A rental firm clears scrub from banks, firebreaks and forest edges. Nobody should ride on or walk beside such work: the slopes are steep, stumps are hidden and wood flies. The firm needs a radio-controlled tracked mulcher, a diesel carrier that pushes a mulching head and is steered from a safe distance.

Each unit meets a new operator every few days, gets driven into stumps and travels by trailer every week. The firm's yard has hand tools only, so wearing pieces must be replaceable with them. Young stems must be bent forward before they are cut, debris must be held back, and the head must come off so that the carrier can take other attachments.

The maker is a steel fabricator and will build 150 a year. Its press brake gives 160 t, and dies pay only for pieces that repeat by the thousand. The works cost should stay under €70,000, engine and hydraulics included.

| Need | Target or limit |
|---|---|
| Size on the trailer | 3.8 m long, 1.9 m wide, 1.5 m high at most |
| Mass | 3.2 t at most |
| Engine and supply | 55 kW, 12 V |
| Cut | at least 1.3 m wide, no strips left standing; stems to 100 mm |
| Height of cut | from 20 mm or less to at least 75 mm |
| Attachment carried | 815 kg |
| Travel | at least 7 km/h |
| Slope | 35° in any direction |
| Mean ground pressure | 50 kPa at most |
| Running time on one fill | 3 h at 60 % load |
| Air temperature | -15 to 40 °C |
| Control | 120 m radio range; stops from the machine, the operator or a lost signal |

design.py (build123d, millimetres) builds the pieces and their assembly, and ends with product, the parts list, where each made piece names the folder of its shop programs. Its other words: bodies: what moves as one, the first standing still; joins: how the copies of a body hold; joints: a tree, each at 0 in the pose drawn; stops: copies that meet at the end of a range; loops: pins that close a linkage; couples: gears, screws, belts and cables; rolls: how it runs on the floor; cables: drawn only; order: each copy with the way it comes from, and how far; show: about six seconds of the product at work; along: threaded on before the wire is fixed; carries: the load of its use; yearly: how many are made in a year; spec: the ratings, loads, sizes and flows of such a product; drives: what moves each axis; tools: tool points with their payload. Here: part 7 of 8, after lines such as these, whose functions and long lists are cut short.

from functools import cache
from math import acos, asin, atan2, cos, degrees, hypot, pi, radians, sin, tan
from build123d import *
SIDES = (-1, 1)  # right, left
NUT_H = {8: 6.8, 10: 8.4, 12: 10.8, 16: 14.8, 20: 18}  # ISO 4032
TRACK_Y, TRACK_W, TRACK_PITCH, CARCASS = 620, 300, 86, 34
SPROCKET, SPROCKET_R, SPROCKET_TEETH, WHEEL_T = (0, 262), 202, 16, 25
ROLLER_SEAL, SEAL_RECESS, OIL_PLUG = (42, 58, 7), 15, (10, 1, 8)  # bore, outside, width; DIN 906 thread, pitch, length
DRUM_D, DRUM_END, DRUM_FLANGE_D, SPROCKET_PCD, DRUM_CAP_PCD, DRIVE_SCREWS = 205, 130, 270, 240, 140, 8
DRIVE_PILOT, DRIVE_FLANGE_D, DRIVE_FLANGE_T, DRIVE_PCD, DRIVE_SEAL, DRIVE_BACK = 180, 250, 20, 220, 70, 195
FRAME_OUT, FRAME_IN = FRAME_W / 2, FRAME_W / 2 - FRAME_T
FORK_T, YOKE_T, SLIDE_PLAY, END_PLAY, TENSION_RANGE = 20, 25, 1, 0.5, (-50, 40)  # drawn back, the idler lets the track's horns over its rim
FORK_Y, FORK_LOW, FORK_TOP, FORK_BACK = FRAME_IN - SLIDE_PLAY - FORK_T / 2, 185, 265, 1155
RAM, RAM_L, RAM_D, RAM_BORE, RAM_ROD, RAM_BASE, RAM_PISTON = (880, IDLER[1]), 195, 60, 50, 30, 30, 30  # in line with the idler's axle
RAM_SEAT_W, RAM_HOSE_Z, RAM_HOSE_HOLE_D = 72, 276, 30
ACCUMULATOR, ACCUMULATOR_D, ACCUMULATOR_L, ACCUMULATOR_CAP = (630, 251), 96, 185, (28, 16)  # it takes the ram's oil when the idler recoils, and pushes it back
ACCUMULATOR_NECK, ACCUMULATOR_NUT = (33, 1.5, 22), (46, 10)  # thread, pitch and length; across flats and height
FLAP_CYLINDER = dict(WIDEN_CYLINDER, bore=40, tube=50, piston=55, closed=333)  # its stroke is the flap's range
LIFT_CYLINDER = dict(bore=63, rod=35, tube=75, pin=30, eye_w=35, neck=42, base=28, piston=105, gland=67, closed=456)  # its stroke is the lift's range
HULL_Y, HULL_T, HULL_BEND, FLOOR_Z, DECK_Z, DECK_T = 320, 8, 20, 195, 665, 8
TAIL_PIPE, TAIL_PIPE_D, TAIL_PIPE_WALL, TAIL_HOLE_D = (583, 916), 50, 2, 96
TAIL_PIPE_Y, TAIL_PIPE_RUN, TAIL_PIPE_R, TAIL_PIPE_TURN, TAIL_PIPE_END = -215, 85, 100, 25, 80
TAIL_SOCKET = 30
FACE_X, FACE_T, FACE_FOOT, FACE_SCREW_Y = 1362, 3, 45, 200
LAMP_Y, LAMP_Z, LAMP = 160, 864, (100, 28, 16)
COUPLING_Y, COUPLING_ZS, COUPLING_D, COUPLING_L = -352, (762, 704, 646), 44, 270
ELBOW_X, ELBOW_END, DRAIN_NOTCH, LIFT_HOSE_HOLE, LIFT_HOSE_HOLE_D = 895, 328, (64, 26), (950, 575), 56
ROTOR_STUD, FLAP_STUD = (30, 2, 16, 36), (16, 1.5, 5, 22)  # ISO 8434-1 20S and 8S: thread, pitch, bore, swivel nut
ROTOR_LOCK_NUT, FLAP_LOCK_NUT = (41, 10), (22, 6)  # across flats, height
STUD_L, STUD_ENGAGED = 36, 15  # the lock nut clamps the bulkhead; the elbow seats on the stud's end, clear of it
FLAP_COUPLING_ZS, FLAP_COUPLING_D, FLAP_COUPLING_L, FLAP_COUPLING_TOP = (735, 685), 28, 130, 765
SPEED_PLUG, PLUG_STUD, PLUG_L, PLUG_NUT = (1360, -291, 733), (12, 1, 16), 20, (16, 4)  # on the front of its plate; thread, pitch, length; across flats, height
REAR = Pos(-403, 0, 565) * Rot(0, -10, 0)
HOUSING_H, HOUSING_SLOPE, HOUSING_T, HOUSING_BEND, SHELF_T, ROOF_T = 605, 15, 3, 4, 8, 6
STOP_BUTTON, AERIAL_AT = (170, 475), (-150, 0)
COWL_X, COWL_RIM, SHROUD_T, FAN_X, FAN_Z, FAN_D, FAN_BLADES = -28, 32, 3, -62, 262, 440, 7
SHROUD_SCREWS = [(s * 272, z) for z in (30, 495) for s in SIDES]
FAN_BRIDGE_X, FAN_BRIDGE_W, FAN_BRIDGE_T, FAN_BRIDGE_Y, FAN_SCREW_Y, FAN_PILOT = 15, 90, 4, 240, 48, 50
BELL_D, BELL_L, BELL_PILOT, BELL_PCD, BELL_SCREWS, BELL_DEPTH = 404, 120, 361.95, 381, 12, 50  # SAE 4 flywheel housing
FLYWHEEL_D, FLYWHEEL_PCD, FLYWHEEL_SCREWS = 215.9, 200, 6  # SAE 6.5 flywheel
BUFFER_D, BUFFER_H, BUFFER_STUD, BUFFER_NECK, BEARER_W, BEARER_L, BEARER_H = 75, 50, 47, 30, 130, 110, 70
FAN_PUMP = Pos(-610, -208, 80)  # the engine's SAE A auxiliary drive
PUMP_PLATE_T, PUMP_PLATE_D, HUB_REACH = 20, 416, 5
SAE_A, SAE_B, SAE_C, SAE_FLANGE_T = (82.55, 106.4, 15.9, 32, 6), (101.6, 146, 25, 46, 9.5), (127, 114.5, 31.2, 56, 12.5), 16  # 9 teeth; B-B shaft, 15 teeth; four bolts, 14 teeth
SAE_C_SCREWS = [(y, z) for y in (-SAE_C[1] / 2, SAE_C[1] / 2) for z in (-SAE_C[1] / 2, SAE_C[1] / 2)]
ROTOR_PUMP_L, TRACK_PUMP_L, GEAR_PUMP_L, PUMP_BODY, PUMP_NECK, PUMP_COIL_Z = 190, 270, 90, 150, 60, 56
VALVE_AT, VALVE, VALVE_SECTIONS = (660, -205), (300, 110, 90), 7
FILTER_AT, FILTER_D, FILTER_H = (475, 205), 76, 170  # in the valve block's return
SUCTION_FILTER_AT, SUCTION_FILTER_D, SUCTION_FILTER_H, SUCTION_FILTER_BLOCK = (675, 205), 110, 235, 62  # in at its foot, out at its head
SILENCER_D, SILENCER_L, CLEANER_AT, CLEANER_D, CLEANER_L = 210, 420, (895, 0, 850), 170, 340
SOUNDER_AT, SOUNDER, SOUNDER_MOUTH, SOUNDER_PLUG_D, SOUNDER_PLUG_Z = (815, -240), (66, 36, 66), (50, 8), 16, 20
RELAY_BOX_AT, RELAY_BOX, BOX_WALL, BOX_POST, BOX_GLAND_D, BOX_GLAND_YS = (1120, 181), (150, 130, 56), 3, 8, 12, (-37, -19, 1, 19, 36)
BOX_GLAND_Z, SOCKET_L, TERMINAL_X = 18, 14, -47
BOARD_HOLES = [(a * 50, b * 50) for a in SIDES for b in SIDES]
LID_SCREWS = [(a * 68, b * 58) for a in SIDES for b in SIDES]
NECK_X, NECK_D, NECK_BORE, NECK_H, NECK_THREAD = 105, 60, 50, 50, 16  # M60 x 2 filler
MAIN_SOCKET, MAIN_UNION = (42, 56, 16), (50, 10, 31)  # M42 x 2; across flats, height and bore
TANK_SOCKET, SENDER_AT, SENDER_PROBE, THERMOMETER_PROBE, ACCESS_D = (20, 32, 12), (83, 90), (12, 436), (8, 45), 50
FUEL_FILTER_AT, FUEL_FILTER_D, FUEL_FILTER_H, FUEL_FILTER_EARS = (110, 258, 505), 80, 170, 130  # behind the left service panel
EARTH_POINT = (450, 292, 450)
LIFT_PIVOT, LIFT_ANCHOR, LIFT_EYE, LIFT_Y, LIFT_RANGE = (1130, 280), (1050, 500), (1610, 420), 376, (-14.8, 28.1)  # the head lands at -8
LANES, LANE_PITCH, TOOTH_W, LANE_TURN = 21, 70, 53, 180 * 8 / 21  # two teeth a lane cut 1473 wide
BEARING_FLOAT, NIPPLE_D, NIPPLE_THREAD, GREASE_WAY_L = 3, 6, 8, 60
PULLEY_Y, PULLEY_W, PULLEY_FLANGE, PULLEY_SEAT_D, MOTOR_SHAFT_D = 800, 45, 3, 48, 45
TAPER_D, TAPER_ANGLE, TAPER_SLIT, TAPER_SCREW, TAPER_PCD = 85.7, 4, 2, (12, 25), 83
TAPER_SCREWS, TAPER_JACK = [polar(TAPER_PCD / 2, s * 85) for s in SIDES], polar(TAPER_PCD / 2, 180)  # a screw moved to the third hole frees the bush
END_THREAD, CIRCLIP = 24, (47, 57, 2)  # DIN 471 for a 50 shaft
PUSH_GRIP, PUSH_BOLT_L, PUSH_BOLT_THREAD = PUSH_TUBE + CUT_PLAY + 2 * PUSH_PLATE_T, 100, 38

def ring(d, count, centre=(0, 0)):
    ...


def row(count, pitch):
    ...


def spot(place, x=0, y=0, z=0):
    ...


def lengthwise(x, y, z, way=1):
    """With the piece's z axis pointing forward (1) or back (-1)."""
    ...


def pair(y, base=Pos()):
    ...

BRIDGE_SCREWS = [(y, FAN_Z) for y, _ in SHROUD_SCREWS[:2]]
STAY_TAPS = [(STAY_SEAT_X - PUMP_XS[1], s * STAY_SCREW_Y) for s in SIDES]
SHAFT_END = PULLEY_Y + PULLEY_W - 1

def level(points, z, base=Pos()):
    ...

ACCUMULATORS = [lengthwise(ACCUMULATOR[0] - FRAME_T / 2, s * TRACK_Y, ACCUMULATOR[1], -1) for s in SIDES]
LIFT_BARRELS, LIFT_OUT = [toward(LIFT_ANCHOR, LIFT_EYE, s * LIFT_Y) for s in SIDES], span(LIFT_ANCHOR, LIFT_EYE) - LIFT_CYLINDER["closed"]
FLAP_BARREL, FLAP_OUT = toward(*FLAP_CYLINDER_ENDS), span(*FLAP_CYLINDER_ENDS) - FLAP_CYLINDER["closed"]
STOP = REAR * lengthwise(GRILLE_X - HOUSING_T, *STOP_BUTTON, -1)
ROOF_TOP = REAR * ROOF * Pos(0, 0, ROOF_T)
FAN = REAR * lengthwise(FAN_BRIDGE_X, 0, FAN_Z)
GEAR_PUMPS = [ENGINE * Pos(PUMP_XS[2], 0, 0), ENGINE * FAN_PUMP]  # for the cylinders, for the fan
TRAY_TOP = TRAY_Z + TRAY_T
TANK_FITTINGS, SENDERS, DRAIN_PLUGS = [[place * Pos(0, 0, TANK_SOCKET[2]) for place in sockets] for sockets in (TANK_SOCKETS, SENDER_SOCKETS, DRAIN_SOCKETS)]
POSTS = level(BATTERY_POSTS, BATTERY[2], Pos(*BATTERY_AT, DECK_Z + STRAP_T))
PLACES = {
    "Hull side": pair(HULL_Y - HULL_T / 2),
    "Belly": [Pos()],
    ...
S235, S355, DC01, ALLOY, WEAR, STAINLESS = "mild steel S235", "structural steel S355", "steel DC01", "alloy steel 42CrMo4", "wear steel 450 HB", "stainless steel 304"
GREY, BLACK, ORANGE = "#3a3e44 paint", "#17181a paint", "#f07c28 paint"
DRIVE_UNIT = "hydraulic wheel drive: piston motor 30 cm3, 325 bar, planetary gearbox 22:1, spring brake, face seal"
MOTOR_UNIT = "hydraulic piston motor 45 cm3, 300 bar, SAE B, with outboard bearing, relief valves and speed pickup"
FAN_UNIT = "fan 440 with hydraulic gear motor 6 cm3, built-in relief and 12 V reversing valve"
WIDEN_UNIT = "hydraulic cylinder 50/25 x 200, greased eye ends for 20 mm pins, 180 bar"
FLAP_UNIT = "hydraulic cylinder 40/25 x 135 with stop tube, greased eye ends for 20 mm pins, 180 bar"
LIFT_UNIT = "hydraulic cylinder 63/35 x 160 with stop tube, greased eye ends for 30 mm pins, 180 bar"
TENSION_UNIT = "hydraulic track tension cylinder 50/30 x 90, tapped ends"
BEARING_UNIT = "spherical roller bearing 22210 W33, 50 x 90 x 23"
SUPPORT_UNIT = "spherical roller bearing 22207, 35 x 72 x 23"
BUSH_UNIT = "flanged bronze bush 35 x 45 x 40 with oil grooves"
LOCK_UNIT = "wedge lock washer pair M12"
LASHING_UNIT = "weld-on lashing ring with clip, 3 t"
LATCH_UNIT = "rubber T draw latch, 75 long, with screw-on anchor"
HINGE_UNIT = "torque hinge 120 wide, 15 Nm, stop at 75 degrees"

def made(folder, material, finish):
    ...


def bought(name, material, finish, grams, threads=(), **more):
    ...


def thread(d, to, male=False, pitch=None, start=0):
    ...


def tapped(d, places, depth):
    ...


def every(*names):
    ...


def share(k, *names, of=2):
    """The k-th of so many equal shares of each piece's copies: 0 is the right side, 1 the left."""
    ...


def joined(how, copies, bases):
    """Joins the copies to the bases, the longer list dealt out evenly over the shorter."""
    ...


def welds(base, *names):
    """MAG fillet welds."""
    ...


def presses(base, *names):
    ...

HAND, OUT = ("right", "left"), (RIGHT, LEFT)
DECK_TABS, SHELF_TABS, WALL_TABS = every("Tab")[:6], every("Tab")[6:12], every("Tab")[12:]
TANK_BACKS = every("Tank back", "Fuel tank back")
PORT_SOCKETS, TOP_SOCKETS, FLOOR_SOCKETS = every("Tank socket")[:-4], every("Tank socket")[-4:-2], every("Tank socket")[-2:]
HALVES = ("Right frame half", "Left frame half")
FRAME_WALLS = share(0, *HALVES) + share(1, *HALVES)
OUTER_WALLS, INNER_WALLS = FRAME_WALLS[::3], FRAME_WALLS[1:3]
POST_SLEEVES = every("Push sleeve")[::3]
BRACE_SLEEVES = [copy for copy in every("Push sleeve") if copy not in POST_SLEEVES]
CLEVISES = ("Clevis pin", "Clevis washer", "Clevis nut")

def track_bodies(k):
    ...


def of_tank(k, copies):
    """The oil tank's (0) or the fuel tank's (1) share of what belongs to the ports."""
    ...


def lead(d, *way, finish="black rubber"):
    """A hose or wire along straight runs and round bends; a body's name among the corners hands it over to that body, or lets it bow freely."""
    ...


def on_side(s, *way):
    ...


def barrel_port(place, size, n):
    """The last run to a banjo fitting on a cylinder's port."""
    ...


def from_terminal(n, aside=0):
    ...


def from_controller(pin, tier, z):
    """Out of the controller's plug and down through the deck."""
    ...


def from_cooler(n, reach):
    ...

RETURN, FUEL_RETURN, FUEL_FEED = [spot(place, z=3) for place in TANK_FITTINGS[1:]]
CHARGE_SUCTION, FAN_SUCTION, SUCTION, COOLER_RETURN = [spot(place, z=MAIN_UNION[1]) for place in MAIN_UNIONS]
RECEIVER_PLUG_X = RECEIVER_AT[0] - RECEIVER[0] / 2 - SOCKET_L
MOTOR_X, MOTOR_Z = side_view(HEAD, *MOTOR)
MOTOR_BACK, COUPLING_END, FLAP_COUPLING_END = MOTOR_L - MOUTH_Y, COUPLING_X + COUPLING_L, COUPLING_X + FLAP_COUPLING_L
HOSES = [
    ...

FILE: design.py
    *[lead(12, *start, (x, SIDES[k] * LIFT_Y, z), f"{HAND[k]} lift barrel", *barrel_port(LIFT_BARRELS[k], LIFT_CYLINDER, n))  # lift cylinders
      for n, (x, z, over) in enumerate(((957, 567, [(792, -150, 355), (811, -99, 376), (927, 142, 528)]), (943, 581, [(778, -150, 400), (854, -47, 455), (900, 13, 483)])))
      for k, start in enumerate(([(792 - 14 * n, -162, 423), (792 - 14 * n, -162, z), (x, -162, z)], [*over, (x, 205, z)]))],
    *[lead(12, *start, (ELBOW_X, y, 560), (ELBOW_X, y, z), (ELBOW_X, ELBOW_END, z))  # valve to the flap's couplings
      for start, y, z in zip(([(742, -150, 355), (796, -34, 356), (853, 68, 372)], [(726, -150, 355), (740, -68, 362), (737, 29, 433)]), (235, 260), FLAP_COUPLING_ZS)],
    *[lead(12, (FLAP_COUPLING_END, -COUPLING_Y, z), (1380, -COUPLING_Y, z), "free", (1560, 380, z + 250), "flap barrel", spot(FLAP_BARREL, -55, 0, 63 + 20 * n), *barrel_port(FLAP_BARREL, FLAP_CYLINDER, n))
      for n, z in enumerate(FLAP_COUPLING_ZS[::-1])],
    lead(30, SUCTION, (898, -209, 413), (903, -139, 470), (925, -38, 540)),  # tank, gear pump, valve, return filter, tank
    lead(16, (935, 0, 500), (933, -6, 482), (885, -118, 394), (830, -231, 361), (810, -240, 360)),
    lead(16, (575, -150, 369), (574, -137, 371), (524, -1, 441), (475, 167, 362)),
    lead(20, (475, 243, 362), (527, 300, 385), (623, 162, 408), (806, -24, 424), (967, -175, 452), RETURN),
    lead(34, FAN_SUCTION, (833, -133, 432), (580, -121, 469), (410, -243, 513), (-6, -216, 573), spot(GEAR_PUMPS[1], GEAR_PUMP_L, 0, -25)),  # tank, second gear pump, fan motor, cooler, tank
    lead(16, spot(GEAR_PUMPS[1], 55, 0, 45), (-155, -208, 790), (-340, -200, 830), spot(FAN, 0, -110, 50), spot(FAN, 0, -36, 50)),
    lead(16, spot(FAN, z=85), spot(FAN, z=150), (-340, -232, 1030), from_cooler(1, 0)[0]),
    lead(34, from_cooler(0, 0)[0], (-241, -248, 732), (17, -264, 725), (296, -239, 663), (463, -223, 626), (626, -184, 619), (861, -122, 591), COOLER_RETURN),
    lead(42, CHARGE_SUCTION, (904, -35, 397), (715, 56, 384), (675, 150, 368)),  # tank, suction filter, charge pumps
    lead(34, (620, 205, 521), (540, 191, 521), (510, 75, 521)),
    lead(34, (730, 205, 521), (827, 188, 521), (825, 75, 521)),
    lead(26, (755, 75, 585), (734, 134, 584), (586, 134, 580), (565, 75, 580)),  # track pumps' case, rotor pump's case, cooler
    lead(34, (498, -75, 592), (455, -246, 576), (166, -288, 614), (-90, -282, 683), (-162, -294, 732), (-454, -186, 1030), from_cooler(4, 0)[0]),
    lead(32, *from_cooler(2, 58), (-308, 130, 660), (-250, 130, 660)),  # cooling water
    lead(32, *from_cooler(3, 90), (-290, 60, 890), (-210, 60, 890)),
    lead(55, (817, -130, 816), (700, -180, 735), (375, -205, 735), (220, -205, 860), (150, -205, 860)),  # intake
    lead(60, (18, -205, 920), (110, -180, 1000), (420, -140, 916), (TAIL_PIPE[0] - SILENCER_D / 2, -140, 916), finish="stainless steel"),  # exhaust, in an insulating jacket
    lead(10, FUEL_FEED, (874, 91, 379), (659, 133, 427), (463, 162, 428), spot(Pos(FUEL_FILTER_AT), FUEL_FILTER_D / 2, 0, -25)),  # diesel: tank, pre-filter, engine, tank
    lead(10, spot(Pos(FUEL_FILTER_AT), -FUEL_FILTER_D / 2, 0, 20), (20, 262, 530), (30, 262, 740), (200, 220, 740), (200, 135, 740)),
    lead(10, (230, 135, 740), (270, 221, 732), (442, 304, 634), (638, 300, 535), (838, 264, 440), (980, 236, 374), FUEL_RETURN),
    *[lead(20, f"{hand} track", spot(place, z=-ACCUMULATOR_NECK[2]), *on_side(s, (720, TRACK_Y, ACCUMULATOR[1]), (800, TRACK_Y, RAM_HOSE_Z), (900, TRACK_Y, RAM_HOSE_Z), (918, TRACK_Y, RAM[1] + RAM_D / 2 + 12)))  # accumulator to tension cylinder
      for s, hand, place in zip(SIDES, HAND, ACCUMULATORS)],
]

# Rails: 12 V from the battery (80 Ah) through its 250 A fuse and the isolator, on 50 mm2 cable, to starter, alternator (90 A) and the 30 A fuse
# of the relay board; the engine's block is the return, and the hull is bonded to it. On the board F1 (15 A) feeds controller, engine controller
# and lift pump, F3 (2 A) the receiver and the stop circuit, and F2 (10 A) the controller's outputs. Stop button and receiver each break both channels;
# either of the force-guided relays K1 and K2 cuts the outputs and the engine's wired run input, and only the transmitter's start button sets them again.
# A stop therefore centres pumps and valves, sets the track brakes and stops the engine.
# Controller outputs (3 A each): six pump coils, seven twin valve coils and the fan's valve, 1.2 A each and six at most at a time, two lamps, and the horn (0.5 A), which sounds on its key and before each start. Inputs: filter switches, oil and fuel level, oil temperature, both tension pressures, rotor speed.
# Every lead but the red and black single cores is a sheathed cable with both poles.
WIRES = [
    lead(12, spot(POSTS[0], y=18, z=14), (1028, 200, 872), (955, 262, 760), (955, 262, 610), (900, 215, 560), (840, 215, 560), (840, 266, 560), finish="red plastic"),  # battery, isolator, starter, alternator
    lead(12, (820, 280, 560), (330, 270, 575), (240, 216, 610), finish="red plastic"),
    lead(12, (70, 190, 620), (0, 205, 630), (-30, 225, 740), (-90, 225, 740), finish="red plastic"),
    lead(12, spot(POSTS[1], y=9, z=9), (1278, 110, 867), (1080, 130, 840), (960, 190, 740), (960, 190, 615), (680, 149, 622), (470, 240, 560), (370, 250, 550), (350, 202, 550)),  # earth
    lead(12, spot(Pos(EARTH_POINT), y=-42, z=7), (438, 240, 470), (402, 210, 504), (385, 198, 520)),  # engine to hull
    lead(10, *from_terminal(0), (980, 110, 688), (980, -147, 688), (1031, -147, 688)),  # controller
    lead(6, *from_terminal(1), (985, 125, 705), (985, 40, 705), (850, 0, 712), (672, 0, 712), (672, -38, 692), (696, -38, 690)),  # engine controller's supply and run input
    lead(8, *from_terminal(2), (974, 140, 722), (972, 50, 722), (850, 30, 730), (666, 40, 730), (666, 105, 695), (RECEIVER_PLUG_X, 105, 695)),  # receiver
    lead(12, (840, 285, 576), (866, 281, 593), (926, 272, 627), (917, 253, 684), (863, 252, 686), finish="red plastic"),  # relay board's supply
    lead(5, *from_terminal(4, 2.6), (895, 215, 685), (880, 238, 680), (863, 238, 680), finish="red plastic"),
    lead(5, *from_terminal(4, -2.6), (1016, 206, 724), (1042, 192, 744), (1198, 108, 846), (1228, 91, 862), spot(POSTS[1], x=-8, y=4, z=12)),
    lead(6, *from_terminal(3), (925, 204, 698), (808, 211, 730), (690, 150, 745), (-248, 266, 1004), spot(REAR, 0, 285, 535), spot(REAR, -215, 200, 530), spot(STOP, z=-HOUSING_T - 46)),  # stop button, four cores
    lead(6, (696, -65, 685), (660, -65, 685), (660, 125, 685), (RECEIVER_PLUG_X, 125, 685)),  # CAN to the receiver
    lead(6, (1031, -158, 697), (966, -158, 705), (966, -40, 715), (850, -20, 725), (660, -10, 725), (660, -50, 685), (696, -50, 685)),  # CAN to the engine controller
    lead(14, (696, -82, 683), (620, -70, 690), (440, -60, 800), (290, -60, 800)),  # engine's injectors, sensors and starter relay
    lead(5, (RECEIVER_PLUG_X, 145, 695), (650, 145, 707), (310, 196, 838), (-142, 159, 996), (-526, 88, 1115), spot(REAR, -118, 5, 566), spot(ROOF_TOP, AERIAL_AT[0] + 8, 0, -25)),  # aerial
    lead(5, *from_controller(0, 1, 640), (935, -150, 636), (838, -105, 630), (828, -75, 616)),  # pump coils
    lead(5, *from_controller(1, 1, 640), (941, -172, 636), (790, -105, 622), (722, -75, 616)),
    lead(5, *from_controller(2, 1, 640), (921, -178, 632), (599, -109, 620), (545, -75, 616)),
    lead(5, *from_controller(3, 1, 622), (945, -160, 622), (940, 105, 622), (838, 105, 620), (828, 75, 616)),
    lead(5, *from_controller(4, 1, 615), (957, -168, 617), (938, 63, 634), (748, 95, 618), (722, 75, 616)),
    lead(5, *from_controller(5, 1, 608), (955, -186, 608), (872, 125, 612), (625, 115, 618), (545, 75, 616)),
    *[lead(5, *from_controller(n, 0, 494), (VALVE_AT[0] + x + 30, -175 - 6 * n, 494), (VALVE_AT[0] + x, -222, 478))  # valve coils
      for n, x in enumerate(row(VALVE_SECTIONS, VALVE[0] / VALVE_SECTIONS))],
    *[lead(5, (1031, -168 + 3 * s, 699), (1005, -168 + 3 * s, 699), (1005, -168 + 3 * s, 905), (1150, s * LAMP_Y, 890), (FACE_X - 18, s * LAMP_Y, LAMP_Z)) for s in SIDES],  # lamps
    lead(5, (1031, -219, 679), (1005, -219, 679), (970, SOUNDER_AT[1], DECK_Z + SOUNDER_PLUG_Z), spot(PLACES["Warning horn"][0], SOUNDER[0] / 2 + SOCKET_L, 0, SOUNDER_PLUG_Z)),  # horn
    lead(4, *from_controller(3, 2, 631), (929, -120, 631), (838, 120, 643), (489, 206, 547), (*FILTER_AT, TRAY_TOP + FILTER_H)),  # filter switches
    lead(4, *from_controller(4, 2, 647), (914, -180, 610), (682, -75, 640), (668, 169, 634), (*SUCTION_FILTER_AT, TRAY_TOP + SUCTION_FILTER_H)),
    lead(4, *from_controller(5, 2, 645), (865, -175, 530), (742, -183, 548), (547, -187, 502), (531, -168, 459)),  # tension pressures
    lead(4, *from_controller(6, 2, 628), (858, -202, 539), (684, -171, 515), (595, -156, 502), (574, -168, 459)),
    lead(4, *from_controller(6, 1, 608), (968, -226, 559), (954, -239, 466), spot(TANK_FITTINGS[0], z=20)),  # oil temperature
    lead(4, (1031, -210, 699), (1010, -210, 699), (1010, -226, 730), (1245, -226, 730), spot(SENDERS[0], z=20)),  # oil and fuel level
    lead(4, (1031, -145, 699), (1005, -145, 699), (990, -110, 716), (990, 105, 722), (1154, 168, 782), (1217, 208, 714), spot(SENDERS[1], z=20)),
    lead(5, (1031, -190, 699), (958, -186, 705), (911, -184, 709), (748, -203, 722), (620, -218, 732), (88, -254, 752), (-270, -204, 772), spot(FAN, -75, -20, 65), spot(FAN, -42, 0, 65)),  # fan's reversing valve
    lead(5, (696, -110, 685), (686, -104, 697), (664, -86, 708), (466, 74, 748), (288, 180, 734), (160, 242, 602), spot(Pos(FUEL_FILTER_AT), z=30)),  # lift pump
    lead(5, (1031, -220, 699), (961, -220, 699), (961, -220, 588), (961, -330, 588), (1290, -328, 588), (1290, -328, SPEED_PLUG[2]), (1320, *SPEED_PLUG[1:]), spot(PLACES["Speed plug"][0], z=-PLUG_STUD[2])),  # rotor speed: controller to plug, plug to head
    lead(5, spot(PLACES["Speed plug"][0], z=PLUG_L), (1400, *SPEED_PLUG[1:]), "free", (1440, 260, 940), "lift", (MOTOR_X + 25, -260, MOTOR_Z - 15), (MOTOR_X + 25, MOTOR_BACK, MOTOR_Z - 15)),
]

product = {
    "name": "Radio-controlled tracked forestry mulcher",
    "yearly": 150,
    "pieces": {
        "Hull side": made("hull_side", S355, GREY),
        "Belly": made("belly", S355, GREY),
        "Sleeve": made("sleeve", S355, GREY),
        "Sleeve collar": made("sleeve_collar", S355, GREY),
        "Sleeve doubler": made("sleeve_doubler", S355, GREY),
        "Widening anchor": made("widening_anchor", S355, GREY),
        "Rail": made("rail", S355, GREY),
        "Front hoop": made("front_hoop", S235, GREY),
        "Hoop gusset": made("hoop_gusset", S355, GREY),
        "Hood frame": made("hood_frame", S235, GREY),
        "Buttress": made("buttress", S235, GREY),
        "Buttress lid": made("buttress_lid", S235, GREY),
        "Engine bearer": made("engine_bearer", S235, GREY),
        "Shelf": made("shelf", S355, GREY),
        "Tab": made("tab", S235, GREY),
        "Lift cheek": made("lift_cheek", S355, GREY),
        "Cheek web": made("cheek_web", S355, GREY),
        "Cheek rib": made("cheek_rib", S355, GREY),
        "Track grommet": bought("rubber grommet for a 120 hole in 8 mm plate", "rubber EPDM", "black rubber", 26),
        "Lift grommet": bought("rubber grommet for a 56 hole in 8 mm plate", "rubber EPDM", "black rubber", 12),
        "Tray": made("tray", S235, GREY),
        "Tray screw": {"bought": "ISO4017 M8x16"},
        "Deck": made("deck", S235, GREY),
        "Deck screw": {"bought": "ISO4017 M8x16"},
        "Deck grommet": bought("grommet strip for 8 mm plate, 455 long", "rubber EPDM", "black rubber", 30),
        "Tray grommet": bought("grommet strip for 8 mm plate, 800 long", "rubber EPDM", "black rubber", 55),

        "Service panel": made("service_panel", S235, GREY),
        "Service screw": {"bought": "ISO4017 M8x12"},
        "Sump hatch": made("sump_hatch", S355, GREY),
        "Sump screw": {"bought": "ISO4017 M8x12"},
        "Rear hoop": made("rear_hoop", S235, GREY),
        "Hoop bolt": {"bought": "ISO4017 M10x65"},
        "Hoop nut": {"bought": "ISO7040 M10"},
        "Hoop screw": {"bought": "ISO4017 M10x65"},
        "Hoop spacer": bought("steel spacer sleeve 14 x 10.5 x 50", "steel", "zinc steel", 26),
        "Rail screw": {"bought": "ISO4017 M8x50"},
        "Rail spacer": bought("steel spacer sleeve 11 x 8.4 x 40", "steel", "zinc steel", 12),
        "Gusset screw": {"bought": "ISO4017 M10x65", "finish": "zinc steel"},
        "Gusset spacer": bought("steel spacer sleeve 14 x 10.5 x 40", "steel", "zinc steel", 21),
        "Rear hood": made("rear_hood", DC01, ORANGE),
        "Front hood": made("front_hood", DC01, ORANGE),
        "Hood panel": made("hood_panel", DC01, ORANGE),
        "Hood screw": {"bought": "ISO7380 M8x12", "finish": "zinc steel"},
        "Nose hood": made("nose_hood", DC01, ORANGE),
        "Air scoop": made("air_scoop", DC01, ORANGE),
        "Nose ridge": made("nose_ridge", DC01, ORANGE),
        "Nose face": made("nose_face", S235, GREY),
        "Face screw": {"bought": "ISO4017 M8x12"},
        "Lamp": bought("LED work lamp 12 V 3 W, 100 x 28, M10 stud", "PC", "white plastic", 70, thread(10, -18, True)),
        "Lamp nut": {"bought": "ISO7040 M10"},
        "Latch": bought(LATCH_UNIT, "rubber EPDM", "black rubber", 18),
        "Latch anchor": bought(LATCH_UNIT, "steel", "black paint", 24),
        "Latch keeper": bought("weld-on keeper for a rubber T draw latch", "steel", "black paint", 40),
        "Latch plate": made("latch_plate", S235, GREY),
        "Latch screw": {"bought": "ISO4762 M4x8"},
        "Nose buffer": bought("self-adhesive rubber pad 40 x 16 x 4", "rubber EPDM", "black rubber", 3),
        "Face leaf": bought(HINGE_UNIT, "stainless steel", "black paint", 380),
        "Nose leaf": bought(HINGE_UNIT, "stainless steel", "black paint", 230),
        "Leaf screw": {"bought": "ISO7380 M8x20", "finish": "zinc steel"},
        "Leaf nut": bought("weld nut DIN 929 M8", "steel", "steel", 5, thread(8, NUT_H[8])),
        "Coupling cover": made("coupling_cover", S355, GREY),
        "Coupling plate": made("coupling_plate", S355, GREY),
        "Plug plate": made("plug_plate", S355, GREY),
        "Speed plug": bought("sensor cable plug and bulkhead socket M12 x 1, IP67, mated", "brass", "brass", 30, thread(PLUG_STUD[0], -PLUG_STUD[2], True, PLUG_STUD[1])),
        "Plug nut": bought("lock nut M12 x 1", "steel", "zinc steel", 3, thread(PLUG_STUD[0], PLUG_NUT[1], False, PLUG_STUD[1])),
        "Rotor coupling": bought("hydraulic screw coupling DN19, 350 bar, bulkhead M30 x 2, mated", "steel", "chrome", 1500, thread(ROTOR_STUD[0], -STUD_L, True, ROTOR_STUD[1])),
        "Rotor lock nut": bought("bulkhead lock nut ISO 8434-1, M30 x 2", "steel", "zinc steel", 60, thread(ROTOR_STUD[0], ROTOR_LOCK_NUT[1], False, ROTOR_STUD[1])),
        "Rotor elbow": bought("hydraulic swivel elbow 20S, M30 x 2", "steel", "zinc steel", 290, thread(ROTOR_STUD[0], STUD_ENGAGED, False, ROTOR_STUD[1])),
        "Flap coupling": bought("hydraulic screw coupling DN6, 350 bar, bulkhead M16 x 1.5, mated", "steel", "chrome", 350, thread(FLAP_STUD[0], -STUD_L, True, FLAP_STUD[1])),
        "Flap lock nut": bought("bulkhead lock nut ISO 8434-1, M16 x 1.5", "steel", "zinc steel", 11, thread(FLAP_STUD[0], FLAP_LOCK_NUT[1], False, FLAP_STUD[1])),
        "Flap elbow": bought("hydraulic swivel elbow 8S, M16 x 1.5", "steel", "zinc steel", 120, thread(FLAP_STUD[0], STUD_ENGAGED, False, FLAP_STUD[1])),
        "Right housing": made("right_housing", S235, GREY),
        "Left housing": made("left_housing", S235, GREY),
        "Grille": made("grille", S235, GREY),
        "Housing bolt": {"bought": "ISO4017 M8x16"},
        "Housing nut": {"bought": "ISO7040 M8"},
        "Roof": made("roof", S235, GREY),
        "Crest": made("crest", S235, "light grey paint"),
        "Crest hook": made("crest_hook", S235, "light grey paint"),
        "Aerial": bought("2.4 GHz stub aerial, M16 stud", "PC", "black plastic", 90, thread(16, -26, True)),
        "Aerial nut": {"bought": "ISO4032 M16"},
        "Stop button": bought("emergency stop button 22 mm, 40 mm head, twist release", "PA6", "red plastic", 45, thread(22, -20, True, 1.5)),
        "Stop contacts": bought("emergency stop contact block, 2 NC, 6 A", "PA6", "black plastic", 40, thread(22, -20, False, 1.5)),
        "Isolator key": bought("battery isolator operator with key, M22", "PA6", "red plastic", 40, thread(22, -24, True, 1.5)),
        "Isolator": bought("battery isolator switch 12 V 300 A", "PA6", "black plastic", 160, thread(22, -20, False, 1.5)),
        "Cooler": bought("combined water and oil cooler with cowl, header tank and 1 bar cap, 580 x 520; oil side 0.45 kW/K at 70 L/min, with 1.5 bar cold bypass", "aluminium", "black paint", 35000, tapped(8, [lengthwise(COWL_X, *p) for p in SHROUD_SCREWS + BRIDGE_SCREWS], -20)),
        "Cooler screw": {"bought": "ISO4017 M8x16"},
        "Fan guard": made("fan_guard", S235, GREY),
        "Fan bridge": made("fan_bridge", S235, GREY),
        "Shroud screw": {"bought": "ISO4017 M8x20"},
        "Fan motor": bought(FAN_UNIT, "aluminium", "aluminium", 2600, tapped(8, pair(FAN_SCREW_Y), SAE_FLANGE_T)),
        "Fan": bought(FAN_UNIT, "PA6-GF30", "black plastic", 1500),
        "Fan screw": {"bought": "ISO4017 M8x16"},
        "Engine": bought("turbo diesel engine, 4 cylinders, 2.5 L, 55 kW, 280 Nm, SAE 4, SAE A auxiliary drive, 12 V starter and 90 A alternator", "cast iron", "grey paint", 267000, tapped(10, [lengthwise(0, *p) for p in ring(BELL_PCD, BELL_SCREWS)], -22) + tapped(8, [lengthwise(-BELL_DEPTH, *p) for p in ring(FLYWHEEL_PCD, FLYWHEEL_SCREWS)], -20)
                         + tapped(10, [FAN_PUMP * lengthwise(0, y, 0) for y in row(2, SAE_A[1])], -22)),
        "Engine mount": bought("centre-bonded engine mount 75 x 50 M12, captive", "rubber NR", "black rubber", 560, thread(12, -BUFFER_STUD, True, start=-HULL_T) + tapped(12, [Pos(0, 0, BUFFER_H)], -18)),
        "Rebound cushion": bought("rebound cushion 60 x 22 with bonded steel washer", "rubber NR", "black rubber", 140),
        "Mount nut": {"bought": "ISO7040 M12"},
        "Engine screw": {"bought": "ISO4017 M12x30"},
        "Flywheel coupling": bought("flange coupling SAE 6.5 with SAE C splined hub, 450 Nm", "PA6-GF30", "black plastic", 2200),
        "Flywheel screw": {"bought": "ISO4762 M8x25"},
        "Pump plate": bought("pump mounting flange, SAE 4 housing to SAE C four-bolt pump", "steel", "black paint", 19600, tapped(12, [lengthwise(0, *p) for p in SAE_C_SCREWS], PUMP_PLATE_T)),
        "Bell screw": {"bought": "ISO4017 M10x35"},
        "Rotor pump": bought("axial piston pump 45 cm3, 110 L/min, 300 bar, closed circuit, 9 cm3 charge pump, 12 V control, SAE C four-bolt, 14-tooth shaft for 550 Nm", "cast iron", "black paint", 27000, tapped(12, [lengthwise(ROTOR_PUMP_L, y, 0) for y in row(2, SAE_B[1])], -22)),
        "Track pumps": bought("tandem axial piston pump 2 x 28 cm3, 325 bar, closed circuit, 11 cm3 charge pump, 12 V control, SAE B-B, 15-tooth shaft for 340 Nm", "cast iron", "black paint", 36000,
                              tapped(10, [lengthwise(TRACK_PUMP_L, y, 0) for y in row(2, SAE_A[1])], -22) + tapped(12, level(STAY_TAPS, -PUMP_BODY / 2), 22)),
        "Gear pump": bought("gear pump 8 cm3, 20 L/min, 180 bar, SAE A", "aluminium", "aluminium", 3200),
        "Pump screw": {"bought": "ISO4017 M12x35"},
        "Gear pump screw": {"bought": "ISO4017 M10x35"},
        "Pump stay": made("pump_stay", S355, BLACK),
        "Stay foot": made("stay_foot", S355, BLACK),
        "Stay seat": made("stay_seat", S355, BLACK),
        "Stay bolt": {"bought": "ISO4017 M10x45"},
        "Stay screw": {"bought": "ISO4017 M12x30"},
        "Valve block": bought("hydraulic valve block, 7 sections with relief, lock and float valves, two tension pressure sensors, 12 V twin coils, 180 bar", "steel", "zinc steel", 22000),
        "Oil filter": bought("hydraulic oil filter 10 um with blockage switch", "aluminium", "white paint", 1400),
        "Suction filter": bought("hydraulic suction filter 10 um, 80 L/min at 0.05 bar, with vacuum switch, inlet DN32, two outlets DN25", "aluminium", "aluminium", 3400),
        "Fuel filter": bought("diesel pre-filter with water separator, tap and 12 V lift pump", "aluminium", "aluminium", 1200),
        "Battery cradle": made("battery_cradle", S235, GREY),
        "Battery": bought("sealed lead battery 12 V 80 Ah, L4", "PP", "black plastic", 22000),
        "Battery strap": made("battery_strap", S235, "zinc steel"),
        "Strap screw": {"bought": "ISO4017 M8x12"},
        "Main fuse": bought("battery post clamp with 250 A fuse and cover", "PA6", "red plastic", 180),
        "Board fuse": bought("fuse holder with 30 A bolt-down fuse, 32 V", "PA6", "black plastic", 50),
        "Earth lug": bought("tubular cable lug 50 mm2, M8", "copper", "zinc steel", 35),
        "Earth screw": {"bought": "ISO4017 M8x16"},
        "Unit screw": {"bought": "ISO4017 M8x16"},
        "Silencer": bought("exhaust silencer with particle filter in a 15 mm insulating jacket, 210 x 420, on band brackets", "stainless steel", "stainless steel", 19000, tapped(8, [lengthwise(TAIL_PIPE_D / 2, TAIL_PIPE_Y - TAIL_SOCKET / 2, TAIL_PIPE[1] - DECK_Z)], 10)),
        "Air cleaner": bought("two-stage air cleaner 170 x 340 on band brackets", "PP", "black plastic", 2800),
        "Canister screw": {"bought": "ISO4017 M8x16"},
        "Tail pipe": made("tail_pipe", STAINLESS, "stainless steel"),
        "Tail pipe screw": {"bought": "ISO4017 M8x16"},
        "Controller": bought("mobile machine controller 12 V, CAN, 24 outputs of 3 A, IP67", "aluminium", "aluminium", 1300),
        "Engine controller": bought("engine control unit 12 V, CAN, IP67", "aluminium", "aluminium", 800),
        "Receiver": bought("radio receiver 2.4 GHz, 150 m, 12 V, CAN, two safety contacts and a start output, IP67", "PA6", "yellow plastic", 700),
        "Warning horn": bought("electronic warning horn 12 V, 0.5 A, 107 dB, IP67", "PA6", "black plastic", 200),
        "Relay box": bought("flanged enclosure 150 x 130 x 56 with five cable grommets, IP66", "PC", "grey plastic", 260, tapped(4, level(LID_SCREWS, RELAY_BOX[2]), -12) + tapped(3, level(BOARD_HOLES, BOX_WALL), BOX_POST)),
        "Relay box lid": bought("enclosure lid 150 x 130 with foamed seal", "PC", "grey plastic", 70),
        "Relay board": made("relay_board", "FR4", "green plastic"),
        "Board screw": {"bought": "ISO4762 M3x8"},
        "Lid screw": {"bought": "ISO4762 M4x12"},
        "Electrics screw": {"bought": "ISO4762 M6x16"},
        "Tank wall": made("tank_wall", S235, GREY),
        "Tank back": made("tank_back", S235, GREY),
        "Fuel tank back": made("fuel_tank_back", S235, GREY),
        "Tank socket": bought("weld-on half socket M20 x 1.5", "steel", GREY, 46, thread(20, TANK_SOCKET[2], False, 1.5)),
        "Dip tube": made("dip_tube", S235, "steel"),
        "Hose union": bought("hose union M20 x 1.5 with bonded seal", "steel", "zinc steel", 55, thread(20, 1 - TANK_SOCKET[2], True, 1.5)),
        "Main socket": bought("weld-on half socket M42 x 2", "steel", GREY, 135, thread(MAIN_SOCKET[0], MAIN_SOCKET[2], False, 2)),
        "Main union": bought("hose union M42 x 2, bore 31, with bonded seal", "steel", "zinc steel", 190, thread(MAIN_SOCKET[0], 1 - MAIN_SOCKET[2], True, 2)),
        "Suction tube": made("suction_tube", S235, "steel"),
        "Return tube": made("return_tube", S235, "steel"),
        "Level sender": bought("capacitive level sensor for diesel and oil, 12 V, M20 x 1.5, probe 436 long", "aluminium", "aluminium", 160, thread(20, 1 - TANK_SOCKET[2], True, 1.5)),
        "Oil thermometer": bought("oil temperature sensor Pt1000, M20 x 1.5, probe 45 long", "brass", "brass", 140, thread(20, 1 - TANK_SOCKET[2], True, 1.5)),
        "Drain plug": bought("screw plug DIN 910 M20 x 1.5 with bonded seal", "steel", "zinc steel", 65, thread(20, 1 - TANK_SOCKET[2], True, 1.5)),
        "Tank floor": made("tank_floor", S235, GREY),
        "Tank top": made("tank_top", S235, GREY),
        "Tank foot": made("tank_foot", S235, GREY),
        "Filler neck": made("filler_neck", S355, GREY),
        "Filler cap": bought("filler cap M60 x 2, vented through a roll-over valve, relief at 0.2 bar", "PA6", "black plastic", 80, thread(NECK_D, 2 - NECK_THREAD, False, 2)),
        "Tank screw": {"bought": "ISO4017 M10x20"},
        "Right frame half": made("right_frame_half", S235, GREY),
        "Left frame half": made("left_frame_half", S235, GREY),
        "Drive plate": made("drive_plate", S355, GREY),
        "Rear ear": made("rear_ear", S355, GREY),
        "Drive ear": made("drive_ear", S355, GREY),
        "Front ear": made("front_ear", S355, GREY),
        "Inner ear": made("inner_ear", S355, GREY),
        "Ear web": made("ear_web", S355, GREY),
        "Upper guide": made("upper_guide", S355, GREY),
        "Lower guide": made("lower_guide", S355, "zinc steel"),
        "Guide screw": {"bought": "ISO4017 M10x25"},
        "Ram bulkhead": made("ram_bulkhead", S355, GREY),
        "Frame rib": made("frame_rib", S355, GREY),
        "Accumulator rib": made("accumulator_rib", S355, GREY),
        "Accumulator": bought("hydraulic bladder accumulator 0.7 L, 250 bar, nitrogen at 145 bar, neck M33 x 1.5", "steel", "black paint", 3700, thread(ACCUMULATOR_NECK[0], -ACCUMULATOR_NECK[2], True, ACCUMULATOR_NECK[1])),
        "Accumulator nut": bought("lock nut M33 x 1.5", "steel", "zinc steel", 75, thread(ACCUMULATOR_NECK[0], ACCUMULATOR_NUT[1], False, ACCUMULATOR_NECK[1])),
        "Beam": made("beam", S355, GREY),
        "Slide pad": made("slide_pad", "acetal (POM)", "black plastic"),
        "Pad shim": bought("shim washer pack 21 x 60, 0.5 to 3 thick", "stainless steel", "stainless steel", 29),
        "Widening lug": made("widening_lug", S355, GREY),
        "Widening barrel": bought(WIDEN_UNIT, "steel", "black paint", 3400),
        "Widening rod": bought(WIDEN_UNIT, "steel, hard chromed", "chrome", 1840),
        "Clevis pin": made("clevis_pin", ALLOY, "zinc steel"),
        "Clevis washer": bought("heavy washer DIN 7349 M12", "steel", "zinc steel", 27),
        "Clevis nut": {"bought": "ISO7040 M12"},
        "Hatch": made("hatch", S235, GREY),
        "Hatch screw": {"bought": "ISO4017 M8x12"},
        "Lashing clip": bought(LASHING_UNIT, "steel", GREY, 130),
        "Lashing ring": bought(LASHING_UNIT, "steel", "#c0201e paint", 280),
        "Fork arm": made("fork_arm", S355, GREY),
        "Fork yoke": made("fork_yoke", S355, GREY),
        "Tension barrel": bought(TENSION_UNIT, "steel", "black paint", 2150, tapped(12, [lengthwise(0, 0, 0)], 20)),
        "Tension rod": bought(TENSION_UNIT, "steel, hard chromed", "chrome", 1150, tapped(12, [lengthwise(FORK_BACK - YOKE_T - RAM[0], 0, 0)], -20)),
        "Ram screw": {"bought": "ISO4017 M12x40"},
        "Idler disc": made("idler_disc", S355, BLACK),
        "Idler hub": made("idler_hub", S355, BLACK),
        "Idler axle": made("idler_axle", ALLOY, "zinc steel"),
        "Idler set screw": {"bought": "ISO4026 M10x25"},
        "Lower roller": made("lower_roller", "steel C45", BLACK),
        "Upper roller": made("upper_roller", "steel C45", BLACK),
        "Lower axle": made("lower_axle", ALLOY, "zinc steel"),
        "Upper axle": made("upper_axle", ALLOY, "zinc steel"),
        "Idler bush": bought(BUSH_UNIT, "phosphor bronze", "bronze", 245),
        "Lower bush": bought(BUSH_UNIT, "phosphor bronze", "bronze", 245),
        "Upper bush": bought(BUSH_UNIT, "phosphor bronze", "bronze", 245),
        "Roller seal": bought("shaft seal 42 x 58 x 7 with dirt lips, NBR", "rubber NBR", "black rubber", 16),
        "Oil plug": bought("taper screw plug DIN 906 M10 x 1", "steel", "zinc steel", 4, thread(OIL_PLUG[0], -OIL_PLUG[2], True, OIL_PLUG[1])),
        "Axle washer": bought("heavy washer DIN 6340 M20, 21 x 50 x 6", "steel", "zinc steel", 76),
        "Axle nut": {"bought": "ISO7040 M20"},
        "Track motor": bought(DRIVE_UNIT, "cast iron", BLACK, 30000, tapped(12, level(ring(DRIVE_PCD, DRIVE_SCREWS), -FRAME_OUT), DRIVE_FLANGE_T)),
        "Drive hub": bought(DRIVE_UNIT, "cast iron", GREY, 34000, tapped(12, level(ring(SPROCKET_PCD, DRIVE_SCREWS), -WHEEL_T / 2), -DRIVE_FLANGE_T)),
        "Sprocket": made("sprocket", WEAR, BLACK),
        "Drive screw": {"bought": "ISO4762 M12x45"},
        "Sprocket screw": {"bought": "ISO4762 M12x45"},
        "Track": bought("endless rubber track belt 300 x 86 x 46 with steel cords and cores", "rubber NR", "black rubber", 135000),
        "Lift arm": made("lift_arm", S355, GREY),
        "Lift boss": made("lift_boss", S355, GREY),
        "Lift bush": bought("wrapped composite bush 40 x 44 x 40", "phosphor bronze", "bronze", 80),
        "Lift nipple": bought("grease nipple DIN 71412 A M6", "steel", "zinc steel", 3, thread(NIPPLE_D, -7, True)),
        "Lift tube": made("lift_tube", S355, GREY),
        "Hitch plate": made("hitch_plate", S355, GREY),
        "Hitch screw": {"bought": "ISO4017 M16x45"},
        "Hitch washer": bought("heavy washer DIN 7349 M16", "steel", "zinc steel", 48),
        "Lift barrel": bought(LIFT_UNIT, "steel", "black paint", 6200),
        "Lift rod": bought(LIFT_UNIT, "steel, hard chromed", "chrome", 4000),
        "Pivot pin": made("pivot_pin", ALLOY, "zinc steel"),
        "Anchor pin": made("anchor_pin", ALLOY, "zinc steel"),
        "Eye pin": made("eye_pin", ALLOY, "zinc steel"),
        "Pin stop": made("pin_stop", S355, GREY),
        "Anchor spacer": made("anchor_spacer", S355, "zinc steel"),
        "Lift washer": bought("hardened washer DIN 6340 M20", "steel", "zinc steel", 76),
        "Lift nut": {"bought": "ISO7040 M20"},
        "Drive end plate": made("drive_end_plate", WEAR, GREY),
        "Idle end plate": made("idle_end_plate", WEAR, GREY),
        "Shell": made("shell", WEAR, GREY),
        "Shell doubler": made("shell_doubler", WEAR, GREY),
        "Head back": made("head_back", S355, GREY),
        "Head rib": made("head_rib", S355, GREY),
        "Hitch pad": made("hitch_pad", S355, GREY),
        "Hitch hook": made("hitch_hook", S355, GREY),
        "Wrap ring": made("wrap_ring", S355, GREY),
        "Wrap screw": {"bought": "ISO4762 M8x20"},
        "Foot plate": made("foot_plate", S355, GREY),
        "Flap anchor": made("flap_anchor", S355, GREY),
        "Curtain lug": made("curtain_lug", S355, GREY),
        "Curtain rod": made("curtain_rod", "steel C45", "zinc steel"),
        "Curtain chain": bought("link chain DIN 766 10 x 28, 4 links, zinc-plated", "mild steel", "zinc steel", 255),
        "Curtain pin": bought("slotted spring pin ISO 8752 4 x 24, heavy duty", "spring steel", "blackened steel", 1.4),
        "Deflector": made("deflector", S355, GREY),
        "Deflector rib": made("deflector_rib", S355, GREY),
        "End rib": made("end_rib", S355, GREY),
        "Guard post": made("guard_post", S355, GREY),
        "Jack block": made("jack_block", S355, GREY),
        "Jack screw": {"bought": "ISO4017 M10x50"},
        "Counter blade": made("counter_blade", WEAR, BLACK),
        "Counter screw": {"bought": "ISO10642 M10x25"},
        "Skid plate": made("skid_plate", S355, GREY),
        "Skid sole": made("skid_sole", WEAR, GREY),
        "Skid rib": made("skid_rib", S355, GREY),
        "Skid washer": bought(LOCK_UNIT, "steel", "zinc steel", 3),
        "Skid screw": {"bought": "ISO4017 M12x25"},
        "Support tube": made("support_tube", S355, GREY),
        "Support hub": made("support_hub", S355, GREY),
        "Support inner ring": bought(SUPPORT_UNIT, "bearing steel 100Cr6", "steel", 260),
        "Support outer ring": bought(SUPPORT_UNIT, "bearing steel 100Cr6", "steel", 180),
        "Support stub": made("support_stub", "steel C45", "zinc steel"),
        "Support seal": bought("shaft seal 42 x 72 x 8 with dirt lips, NBR", "rubber NBR", "black rubber", 32),
        "Support shim": bought("shim washer pack 22 x 40, 0.5 to 3.5 thick", "steel", "steel", 14),
        "Support bracket": made("support_bracket", S355, GREY),
        "Support washer": bought("heavy washer DIN 7349 M12", "steel", "zinc steel", 27),
        "Support screw": {"bought": "ISO4017 M12x25"},
        "Bracket bolt": {"bought": "ISO4017 M12x35"},
        "Bracket screw": {"bought": "ISO4017 M12x22"},
        "Rotor tube": made("rotor_tube", S355, BLACK),
        "Limiter ring": made("limiter_ring", WEAR, BLACK),
        "Rotor disc": made("rotor_disc", S355, BLACK),
        "Balance weight": made("balance_weight", S355, BLACK),
        "Tooth holder": made("tooth_holder", S355, BLACK),
        "Tooth": made("tooth", ALLOY, "blackened steel"),
        "Tooth tip": bought("impact-grade tungsten carbide tip for mulcher teeth, 73 x 14 x 12, for brazing", "tungsten carbide", "blackened steel", 160),
        "Tooth washer": bought(LOCK_UNIT, "steel", "zinc steel", 3),
        "Tooth screw": {"bought": "ISO4762 M12x50"},
        "Drive stub": made("drive_stub", ALLOY, "steel"),
        "Idle stub": made("idle_stub", ALLOY, "steel"),
        "Stub screw": {"bought": "ISO4762 M12x45"},
        "Bearing block": made("bearing_block", S355, "zinc steel"),
        "Rotor inner ring": bought(BEARING_UNIT, "bearing steel 100Cr6", "steel", 380),
        "Rotor outer ring": bought(BEARING_UNIT, "bearing steel 100Cr6", "steel", 250),
        "Circlip": bought("circlip DIN 471 50 x 2", "spring steel", "blackened steel", 11, flexible=True),
        "Lip seal": bought("shaft seal 60 x 80 x 8, NBR", "rubber NBR", "black rubber", 35),
        "Bearing cap": made("bearing_cap", S355, "zinc steel"),
        "Bearing cover": made("bearing_cover", S355, GREY),
        "Grease nipple": bought("grease nipple DIN 71412 A M6", "steel", "zinc steel", 3, thread(NIPPLE_D, -7, True)),
        "Block screw": {"bought": "ISO4017 M12x40"},
        "Pulley spacer": made("pulley_spacer", "steel C45", "steel"),
        "Rotor pulley": bought("timing pulley 14M, 36 teeth, 37 mm belt, without flanges, for taper bush 2517", "steel", "blackened steel", 4400, tapped(TAPER_SCREW[0], level(TAPER_SCREWS, PULLEY_W), -TAPER_SCREW[1])),
        "Motor pulley": bought("timing pulley 14M, 32 teeth, 37 mm belt, flanged, for taper bush 2517", "steel", "blackened steel", 3200, tapped(TAPER_SCREW[0], level(TAPER_SCREWS, PULLEY_W), -TAPER_SCREW[1])),
        "Rotor taper bush": bought("taper clamping bush 2517, bore 48, keyway", "cast iron", "blackened steel", 1100),
        "Motor taper bush": bought("taper clamping bush 2517, bore 45, keyway", "cast iron", "blackened steel", 1150),
        "Taper screw": {"bought": "ISO4026 M12x25"},
        "Belt": bought("timing belt round-tooth 14 mm, carbon cords, 37 wide, endless, 1120 long, 80 teeth", "rubber", "black rubber", 330),
        "Key": bought("parallel key DIN 6885 A 14 x 9 x 36", "steel", "steel", 33),
        "Pulley washer": bought("shaft end washer 13 x 60 x 4", "steel", "zinc steel", 85),
        "Lock washer": bought(LOCK_UNIT, "steel", "zinc steel", 3),
        "Pulley screw": {"bought": "ISO4017 M12x25"},
        "Head motor": bought(MOTOR_UNIT, "cast iron", GREY, 15000, tapped(12, [lengthwise(0, y, 0) for y in row(2, SAE_B[1])], SAE_FLANGE_T)),
        "Head motor shaft": bought(MOTOR_UNIT, "steel", "steel", 3400, tapped(12, [Pos(0, 0, SHAFT_END)], -END_THREAD)),
        "Motor washer": {"bought": "ISO7089 M12"},
        "Motor screw": {"bought": "ISO4017 M12x30"},
        "Guard cover": made("guard_cover", S235, GREY),
        "Guard band": made("guard_band", S235, GREY),
        "Guard screw": {"bought": "ISO4017 M10x16"},
        "Flap skin": made("flap_skin", S355, GREY),
        "Flap rib": made("flap_rib", S355, GREY),
        "Flap stiffener": made("flap_stiffener", S355, GREY),
        "Hinge lug": made("hinge_lug", S355, GREY),
        "Hinge tube": made("hinge_tube", S355, GREY),
        "Hinge boss": made("hinge_boss", S355, GREY),
        "Hinge bush": bought("wrapped composite bush 25 x 28 x 20", "phosphor bronze", "bronze", 19),
        "Hinge pin": made("hinge_pin", STAINLESS, "stainless steel"),
        "Pin flag": made("pin_flag", STAINLESS, "stainless steel"),
        "Flag screw": {"bought": "ISO4017 M10x16"},
        "Flap rubber": made("flap_rubber", "rubber NR", "black rubber"),
        "Clamp bar": made("clamp_bar", S235, "zinc steel"),
        "Lip bolt": {"bought": "ISO4017 M10x35"},
        "Lip nut": {"bought": "ISO7040 M10"},
        "Lever base": made("lever_base", S355, "zinc steel"),
        "Flap lever": made("flap_lever", S355, "zinc steel"),
        "Lever backing": made("lever_backing", S235, GREY),
        "Lever screw": {"bought": "ISO7380 M10x20", "finish": "zinc steel"},
        "Flap barrel": bought(FLAP_UNIT, "steel", "black paint", 2300),
        "Flap rod": bought(FLAP_UNIT, "steel, hard chromed", "chrome", 1470),
        "Push post": made("push_post", S355, GREY),
        "Push arm": made("push_arm", S355, GREY),
        "Knee plate": made("knee_plate", S355, GREY),
        "Push bar": made("push_bar", S355, GREY),
        "Bar horn": made("bar_horn", S355, GREY),
        "Bar cap": made("bar_cap", S235, GREY),
        "Push brace": made("push_brace", S355, GREY),
        "Push sleeve": made("push_sleeve", S355, GREY),
        "Push bolt": bought("hexagon bolt ISO 4014 M16 x 100, grade 10.9", "alloy steel", "zinc steel", 190, thread(16, -PUSH_BOLT_L, True, start=PUSH_BOLT_THREAD - PUSH_BOLT_L)),
        "Push nut": {"bought": "ISO7040 M16"},
        "End collar": made("end_collar", ALLOY, "zinc steel"),
    },
    "bodies": {
        "hull": every("Belly"),
        **track_bodies(0),
        **track_bodies(1),
        "fan": every("Fan"),
        "nose": every("Nose hood", "Air scoop", "Nose ridge", "Latch keeper", "Nose leaf") + share(1, "Leaf screw", "Leaf nut"),
        **{f"{HAND[k]} latch": share(k, "Latch") for k in (0, 1)},
        "lift": every("Lift arm", "Lift boss", "Lift bush", "Lift nipple", "Lift tube", "Hitch plate", "Hitch screw", "Hitch washer", "Eye pin", "Drive end plate", "Idle end plate", "Shell", "Shell doubler", "Head back", "Hitch pad", "Wrap ring",
                      "Head rib", "Hitch hook", "Curtain lug", "Curtain rod", "Curtain chain", "Curtain pin",
                      "Foot plate", "Flap anchor", "Deflector", "Deflector rib", "Guard post", "Jack block", "Jack screw", "Counter blade", "Counter screw", "Skid plate", "Skid sole", "Skid rib", "Skid washer", "Skid screw",
                      "Support inner ring", "Support stub", "Support shim", "Support bracket", "Support washer", "Support screw", "Bracket bolt", "Bracket screw", "Wrap screw", "End rib",
                      "Bearing block", "Rotor outer ring", "Lip seal", "Bearing cap", "Bearing cover", "Grease nipple", "Block screw", "Belt", "Head motor",
                      "Motor washer", "Motor screw", "Guard cover", "Guard band", "Guard screw", "Hinge lug", "Hinge pin", "Pin flag", "Flag screw", "Push post", "Push arm", "Knee plate", "Push bar", "Bar horn", "Bar cap",
                      "Push brace", "Push sleeve", "Push bolt", "Push nut") + share(2, "Lift washer", "Lift nut", "Pin stop", of=3) + share(4, *CLEVISES, of=6),
        **{f"{HAND[k]} lift {piece}": share(k, f"Lift {piece}") for k in (0, 1) for piece in ("barrel", "rod")},
        "rotor": every("Rotor tube", "Limiter ring", "Rotor disc", "Balance weight", "Tooth holder", "Tooth", "Tooth tip", "Tooth washer", "Tooth screw", "Drive stub", "Idle stub", "Stub screw", "Rotor inner ring", "Circlip", "Pulley spacer", "Rotor pulley", "Rotor taper bush")
        + share(0, "Key", "Taper screw", "Pulley washer", "Lock washer", "Pulley screw"),
        "head motor": every("Head motor shaft", "Motor pulley", "Motor taper bush") + share(1, "Key", "Taper screw", "Pulley washer", "Lock washer", "Pulley screw"),
        "support roller": every("Support tube", "Support hub", "Support outer ring", "Support seal"),
        "flap": every("Flap skin", "Flap rib", "Flap stiffener", "Hinge tube", "Hinge boss", "Hinge bush", "Flap rubber", "Clamp bar", "Lip bolt", "Lip nut", "Lever base", "Flap lever", "Lever backing", "Lever screw") + share(5, *CLEVISES, of=6),
        "flap barrel": every("Flap barrel"),
        "flap rod": every("Flap rod"),
    },
    # Screws in tapped holes that have no wedge lock washer go in with thread locker, which is no join here
    "joins": [
        *welds("Hull side", "Belly", "Sleeve", "Rail", "Front hoop", "Buttress", "Buttress lid", "Shelf"),
        *joined("weld", every("Sleeve")[::-1], every("Hull side")),
        *welds("Belly", "Sleeve"), *joined("weld", every("Sleeve collar"), 2 * every("Sleeve")), *welds("Hull side", "Sleeve doubler"),
        *joined("weld", every("Sleeve doubler"), every("Sleeve")[1:]), *joined("weld", every("Sleeve doubler"), every("Sleeve collar")[1::2]),
        *joined("weld", DECK_TABS, every("Hull side")),
        *joined("weld", every("Engine bearer"), 2 * every("Hull side")),
        *joined("weld", every("Lift cheek")[::2], every("Hull side")),
        *joined("weld", every("Coupling cover", "Coupling plate"), every("Hull side")), *welds("Front hoop", "Coupling cover", "Coupling plate"),

        *joined("weld", SHELF_TABS, every("Shelf")), *joined("weld", WALL_TABS, every("Hull side")[1:]),
        *welds("Belly", "Widening anchor"), *welds("Cheek web", "Lift cheek", "Cheek rib"),
        *[[rib, cheek, "weld"] for k in (0, 1) for rib in share(k, "Cheek rib") for cheek in share(k, "Lift cheek")],
        *welds("Rail", "Hoop gusset", "Hood frame", "Front hoop"), *welds("Buttress", "Buttress lid"),
        *welds("Deck", "Battery cradle", "Latch plate", "Plug plate"), ["Main fuse-1", "Battery-1", "clamp"], *welds("Nose hood", "Air scoop", "Nose ridge"),
        *welds("Nose hood", "Latch keeper"), *joined("glue", every("Nose buffer"), every("Deck")), *joined("weld", every("Leaf nut"), every("Nose face", "Nose hood")),
        *welds("Roof", "Right housing", "Left housing", "Grille", "Crest"), *welds("Grille", "Right housing", "Left housing"), *welds("Crest", "Crest hook"),
        *welds("Tank floor", "Tank wall", "Tank foot"), *welds("Tank top", "Tank wall", "Filler neck"), *joined("weld", TOP_SOCKETS + FLOOR_SOCKETS, every("Tank top", "Tank floor")),
        *[[copy, TANK_BACKS[k], "weld"] for k in (0, 1) for copy in share(k, "Tank floor", "Tank top", "Tank wall") + of_tank(k, PORT_SOCKETS) + of_tank(k, every("Dip tube"))],
        *welds("Tank back", "Main socket", "Suction tube", "Return tube"),
        *[join for name in ("Rear ear", "Front ear", "Lashing clip") for join in joined("weld", every(name), OUTER_WALLS)],  # the lashing rings swing in their clips
        *[join for name in ("Drive plate", "Inner ear", "Beam", "Widening lug") for join in joined("weld", every(name), INNER_WALLS)],
        *welds(*HALVES, "Ear web", "Ram bulkhead", "Frame rib", "Accumulator rib"), *welds(HALVES[1], "Ear web", "Ram bulkhead", "Frame rib", "Accumulator rib"), *joined("weld", every("Upper guide"), FRAME_WALLS), *welds("Ear web", "Rear ear", "Drive ear", "Drive plate"), *welds("Drive plate", "Drive ear"),
        *welds("Pump stay", "Stay foot", "Stay seat"), *welds("Fork yoke", "Fork arm"), *welds("Idler hub", "Idler disc"),
        *presses("Beam", "Slide pad"), *presses("Idler hub", "Idler bush"), *presses("Lower roller", "Lower bush"), *presses("Upper roller", "Upper bush"),
        *joined("press", every("Roller seal"), [hub for k in (0, 1) for hub in share(k, "Idler hub", "Lower roller", "Upper roller")]),
        *joined("press", every("End collar"), [axle for k in (0, 1) for axle in share(k, "Idler axle", "Lower axle", "Upper axle")]),
        *welds("Lift arm", "Lift boss", "Hitch plate"), *joined("weld", every("Lift arm")[::2], every("Lift tube")), *presses("Lift boss", "Lift bush"),
        *joined("weld", every("Pin stop"), 2 * every("Lift cheek")[1::2] + every("Lift arm")[1::2]),
        *welds("Shell", "Drive end plate", "Idle end plate", "Head back", "Foot plate", "Hinge lug", "Flap anchor"), *welds("Hitch pad", "Hitch hook", "Flap anchor"),
        *welds("Shell", "Shell doubler"), *joined("weld", every("Shell doubler"), every("Drive end plate", "Idle end plate")),
        *welds("Head back", "Drive end plate", "Idle end plate", "Head rib", "Hitch pad", "Hitch hook", "Flap anchor", "Curtain lug"),
        *joined("linked", every("Curtain chain"), every("Curtain rod")), *presses("Curtain rod", "Curtain pin"),
        *welds("Drive end plate", "Deflector", "Deflector rib", "End rib", "Guard post", "Jack block"), *welds("Deflector", "Deflector rib"),
        *welds("Skid sole", "Skid plate", "Skid rib"), *welds("Skid plate", "Skid rib"), *welds("Guard cover", "Guard band"),
        *welds("Support tube", "Support hub"), *presses("Support hub", "Support outer ring", "Support seal"), *presses("Support stub", "Support inner ring"),
        *welds("Rotor tube", "Rotor disc", "Limiter ring", "Tooth holder"), *joined("weld", every("Balance weight"), every("Limiter ring")[::LANES - 2]), *joined("braze", every("Tooth tip"), every("Tooth")),
        *joined("press", every("Rotor inner ring"), every("Drive stub", "Idle stub")), *joined("press", every("Lip seal"), every("Bearing block", "Bearing cap")),
        *welds("Hinge tube", "Hinge boss", "Flap skin", "Flap stiffener"), *welds("Flap skin", "Flap rib", "Flap stiffener", "Hinge boss"), *joined("weld", every("Hinge boss")[::2], every("Flap rib")), *presses("Hinge boss", "Hinge bush"),
        *welds("Hinge pin", "Pin flag"), *welds("Lever base", "Flap lever"),
        *welds("Push bar", "Bar horn", "Push arm"), *welds("Bar horn", "Bar cap"), *welds("Push arm", "Push post", "Knee plate"), *welds("Push post", "Knee plate"),
        *joined("weld", POST_SLEEVES, every("Push post")), *joined("weld", BRACE_SLEEVES, every("Push brace")),
    ],
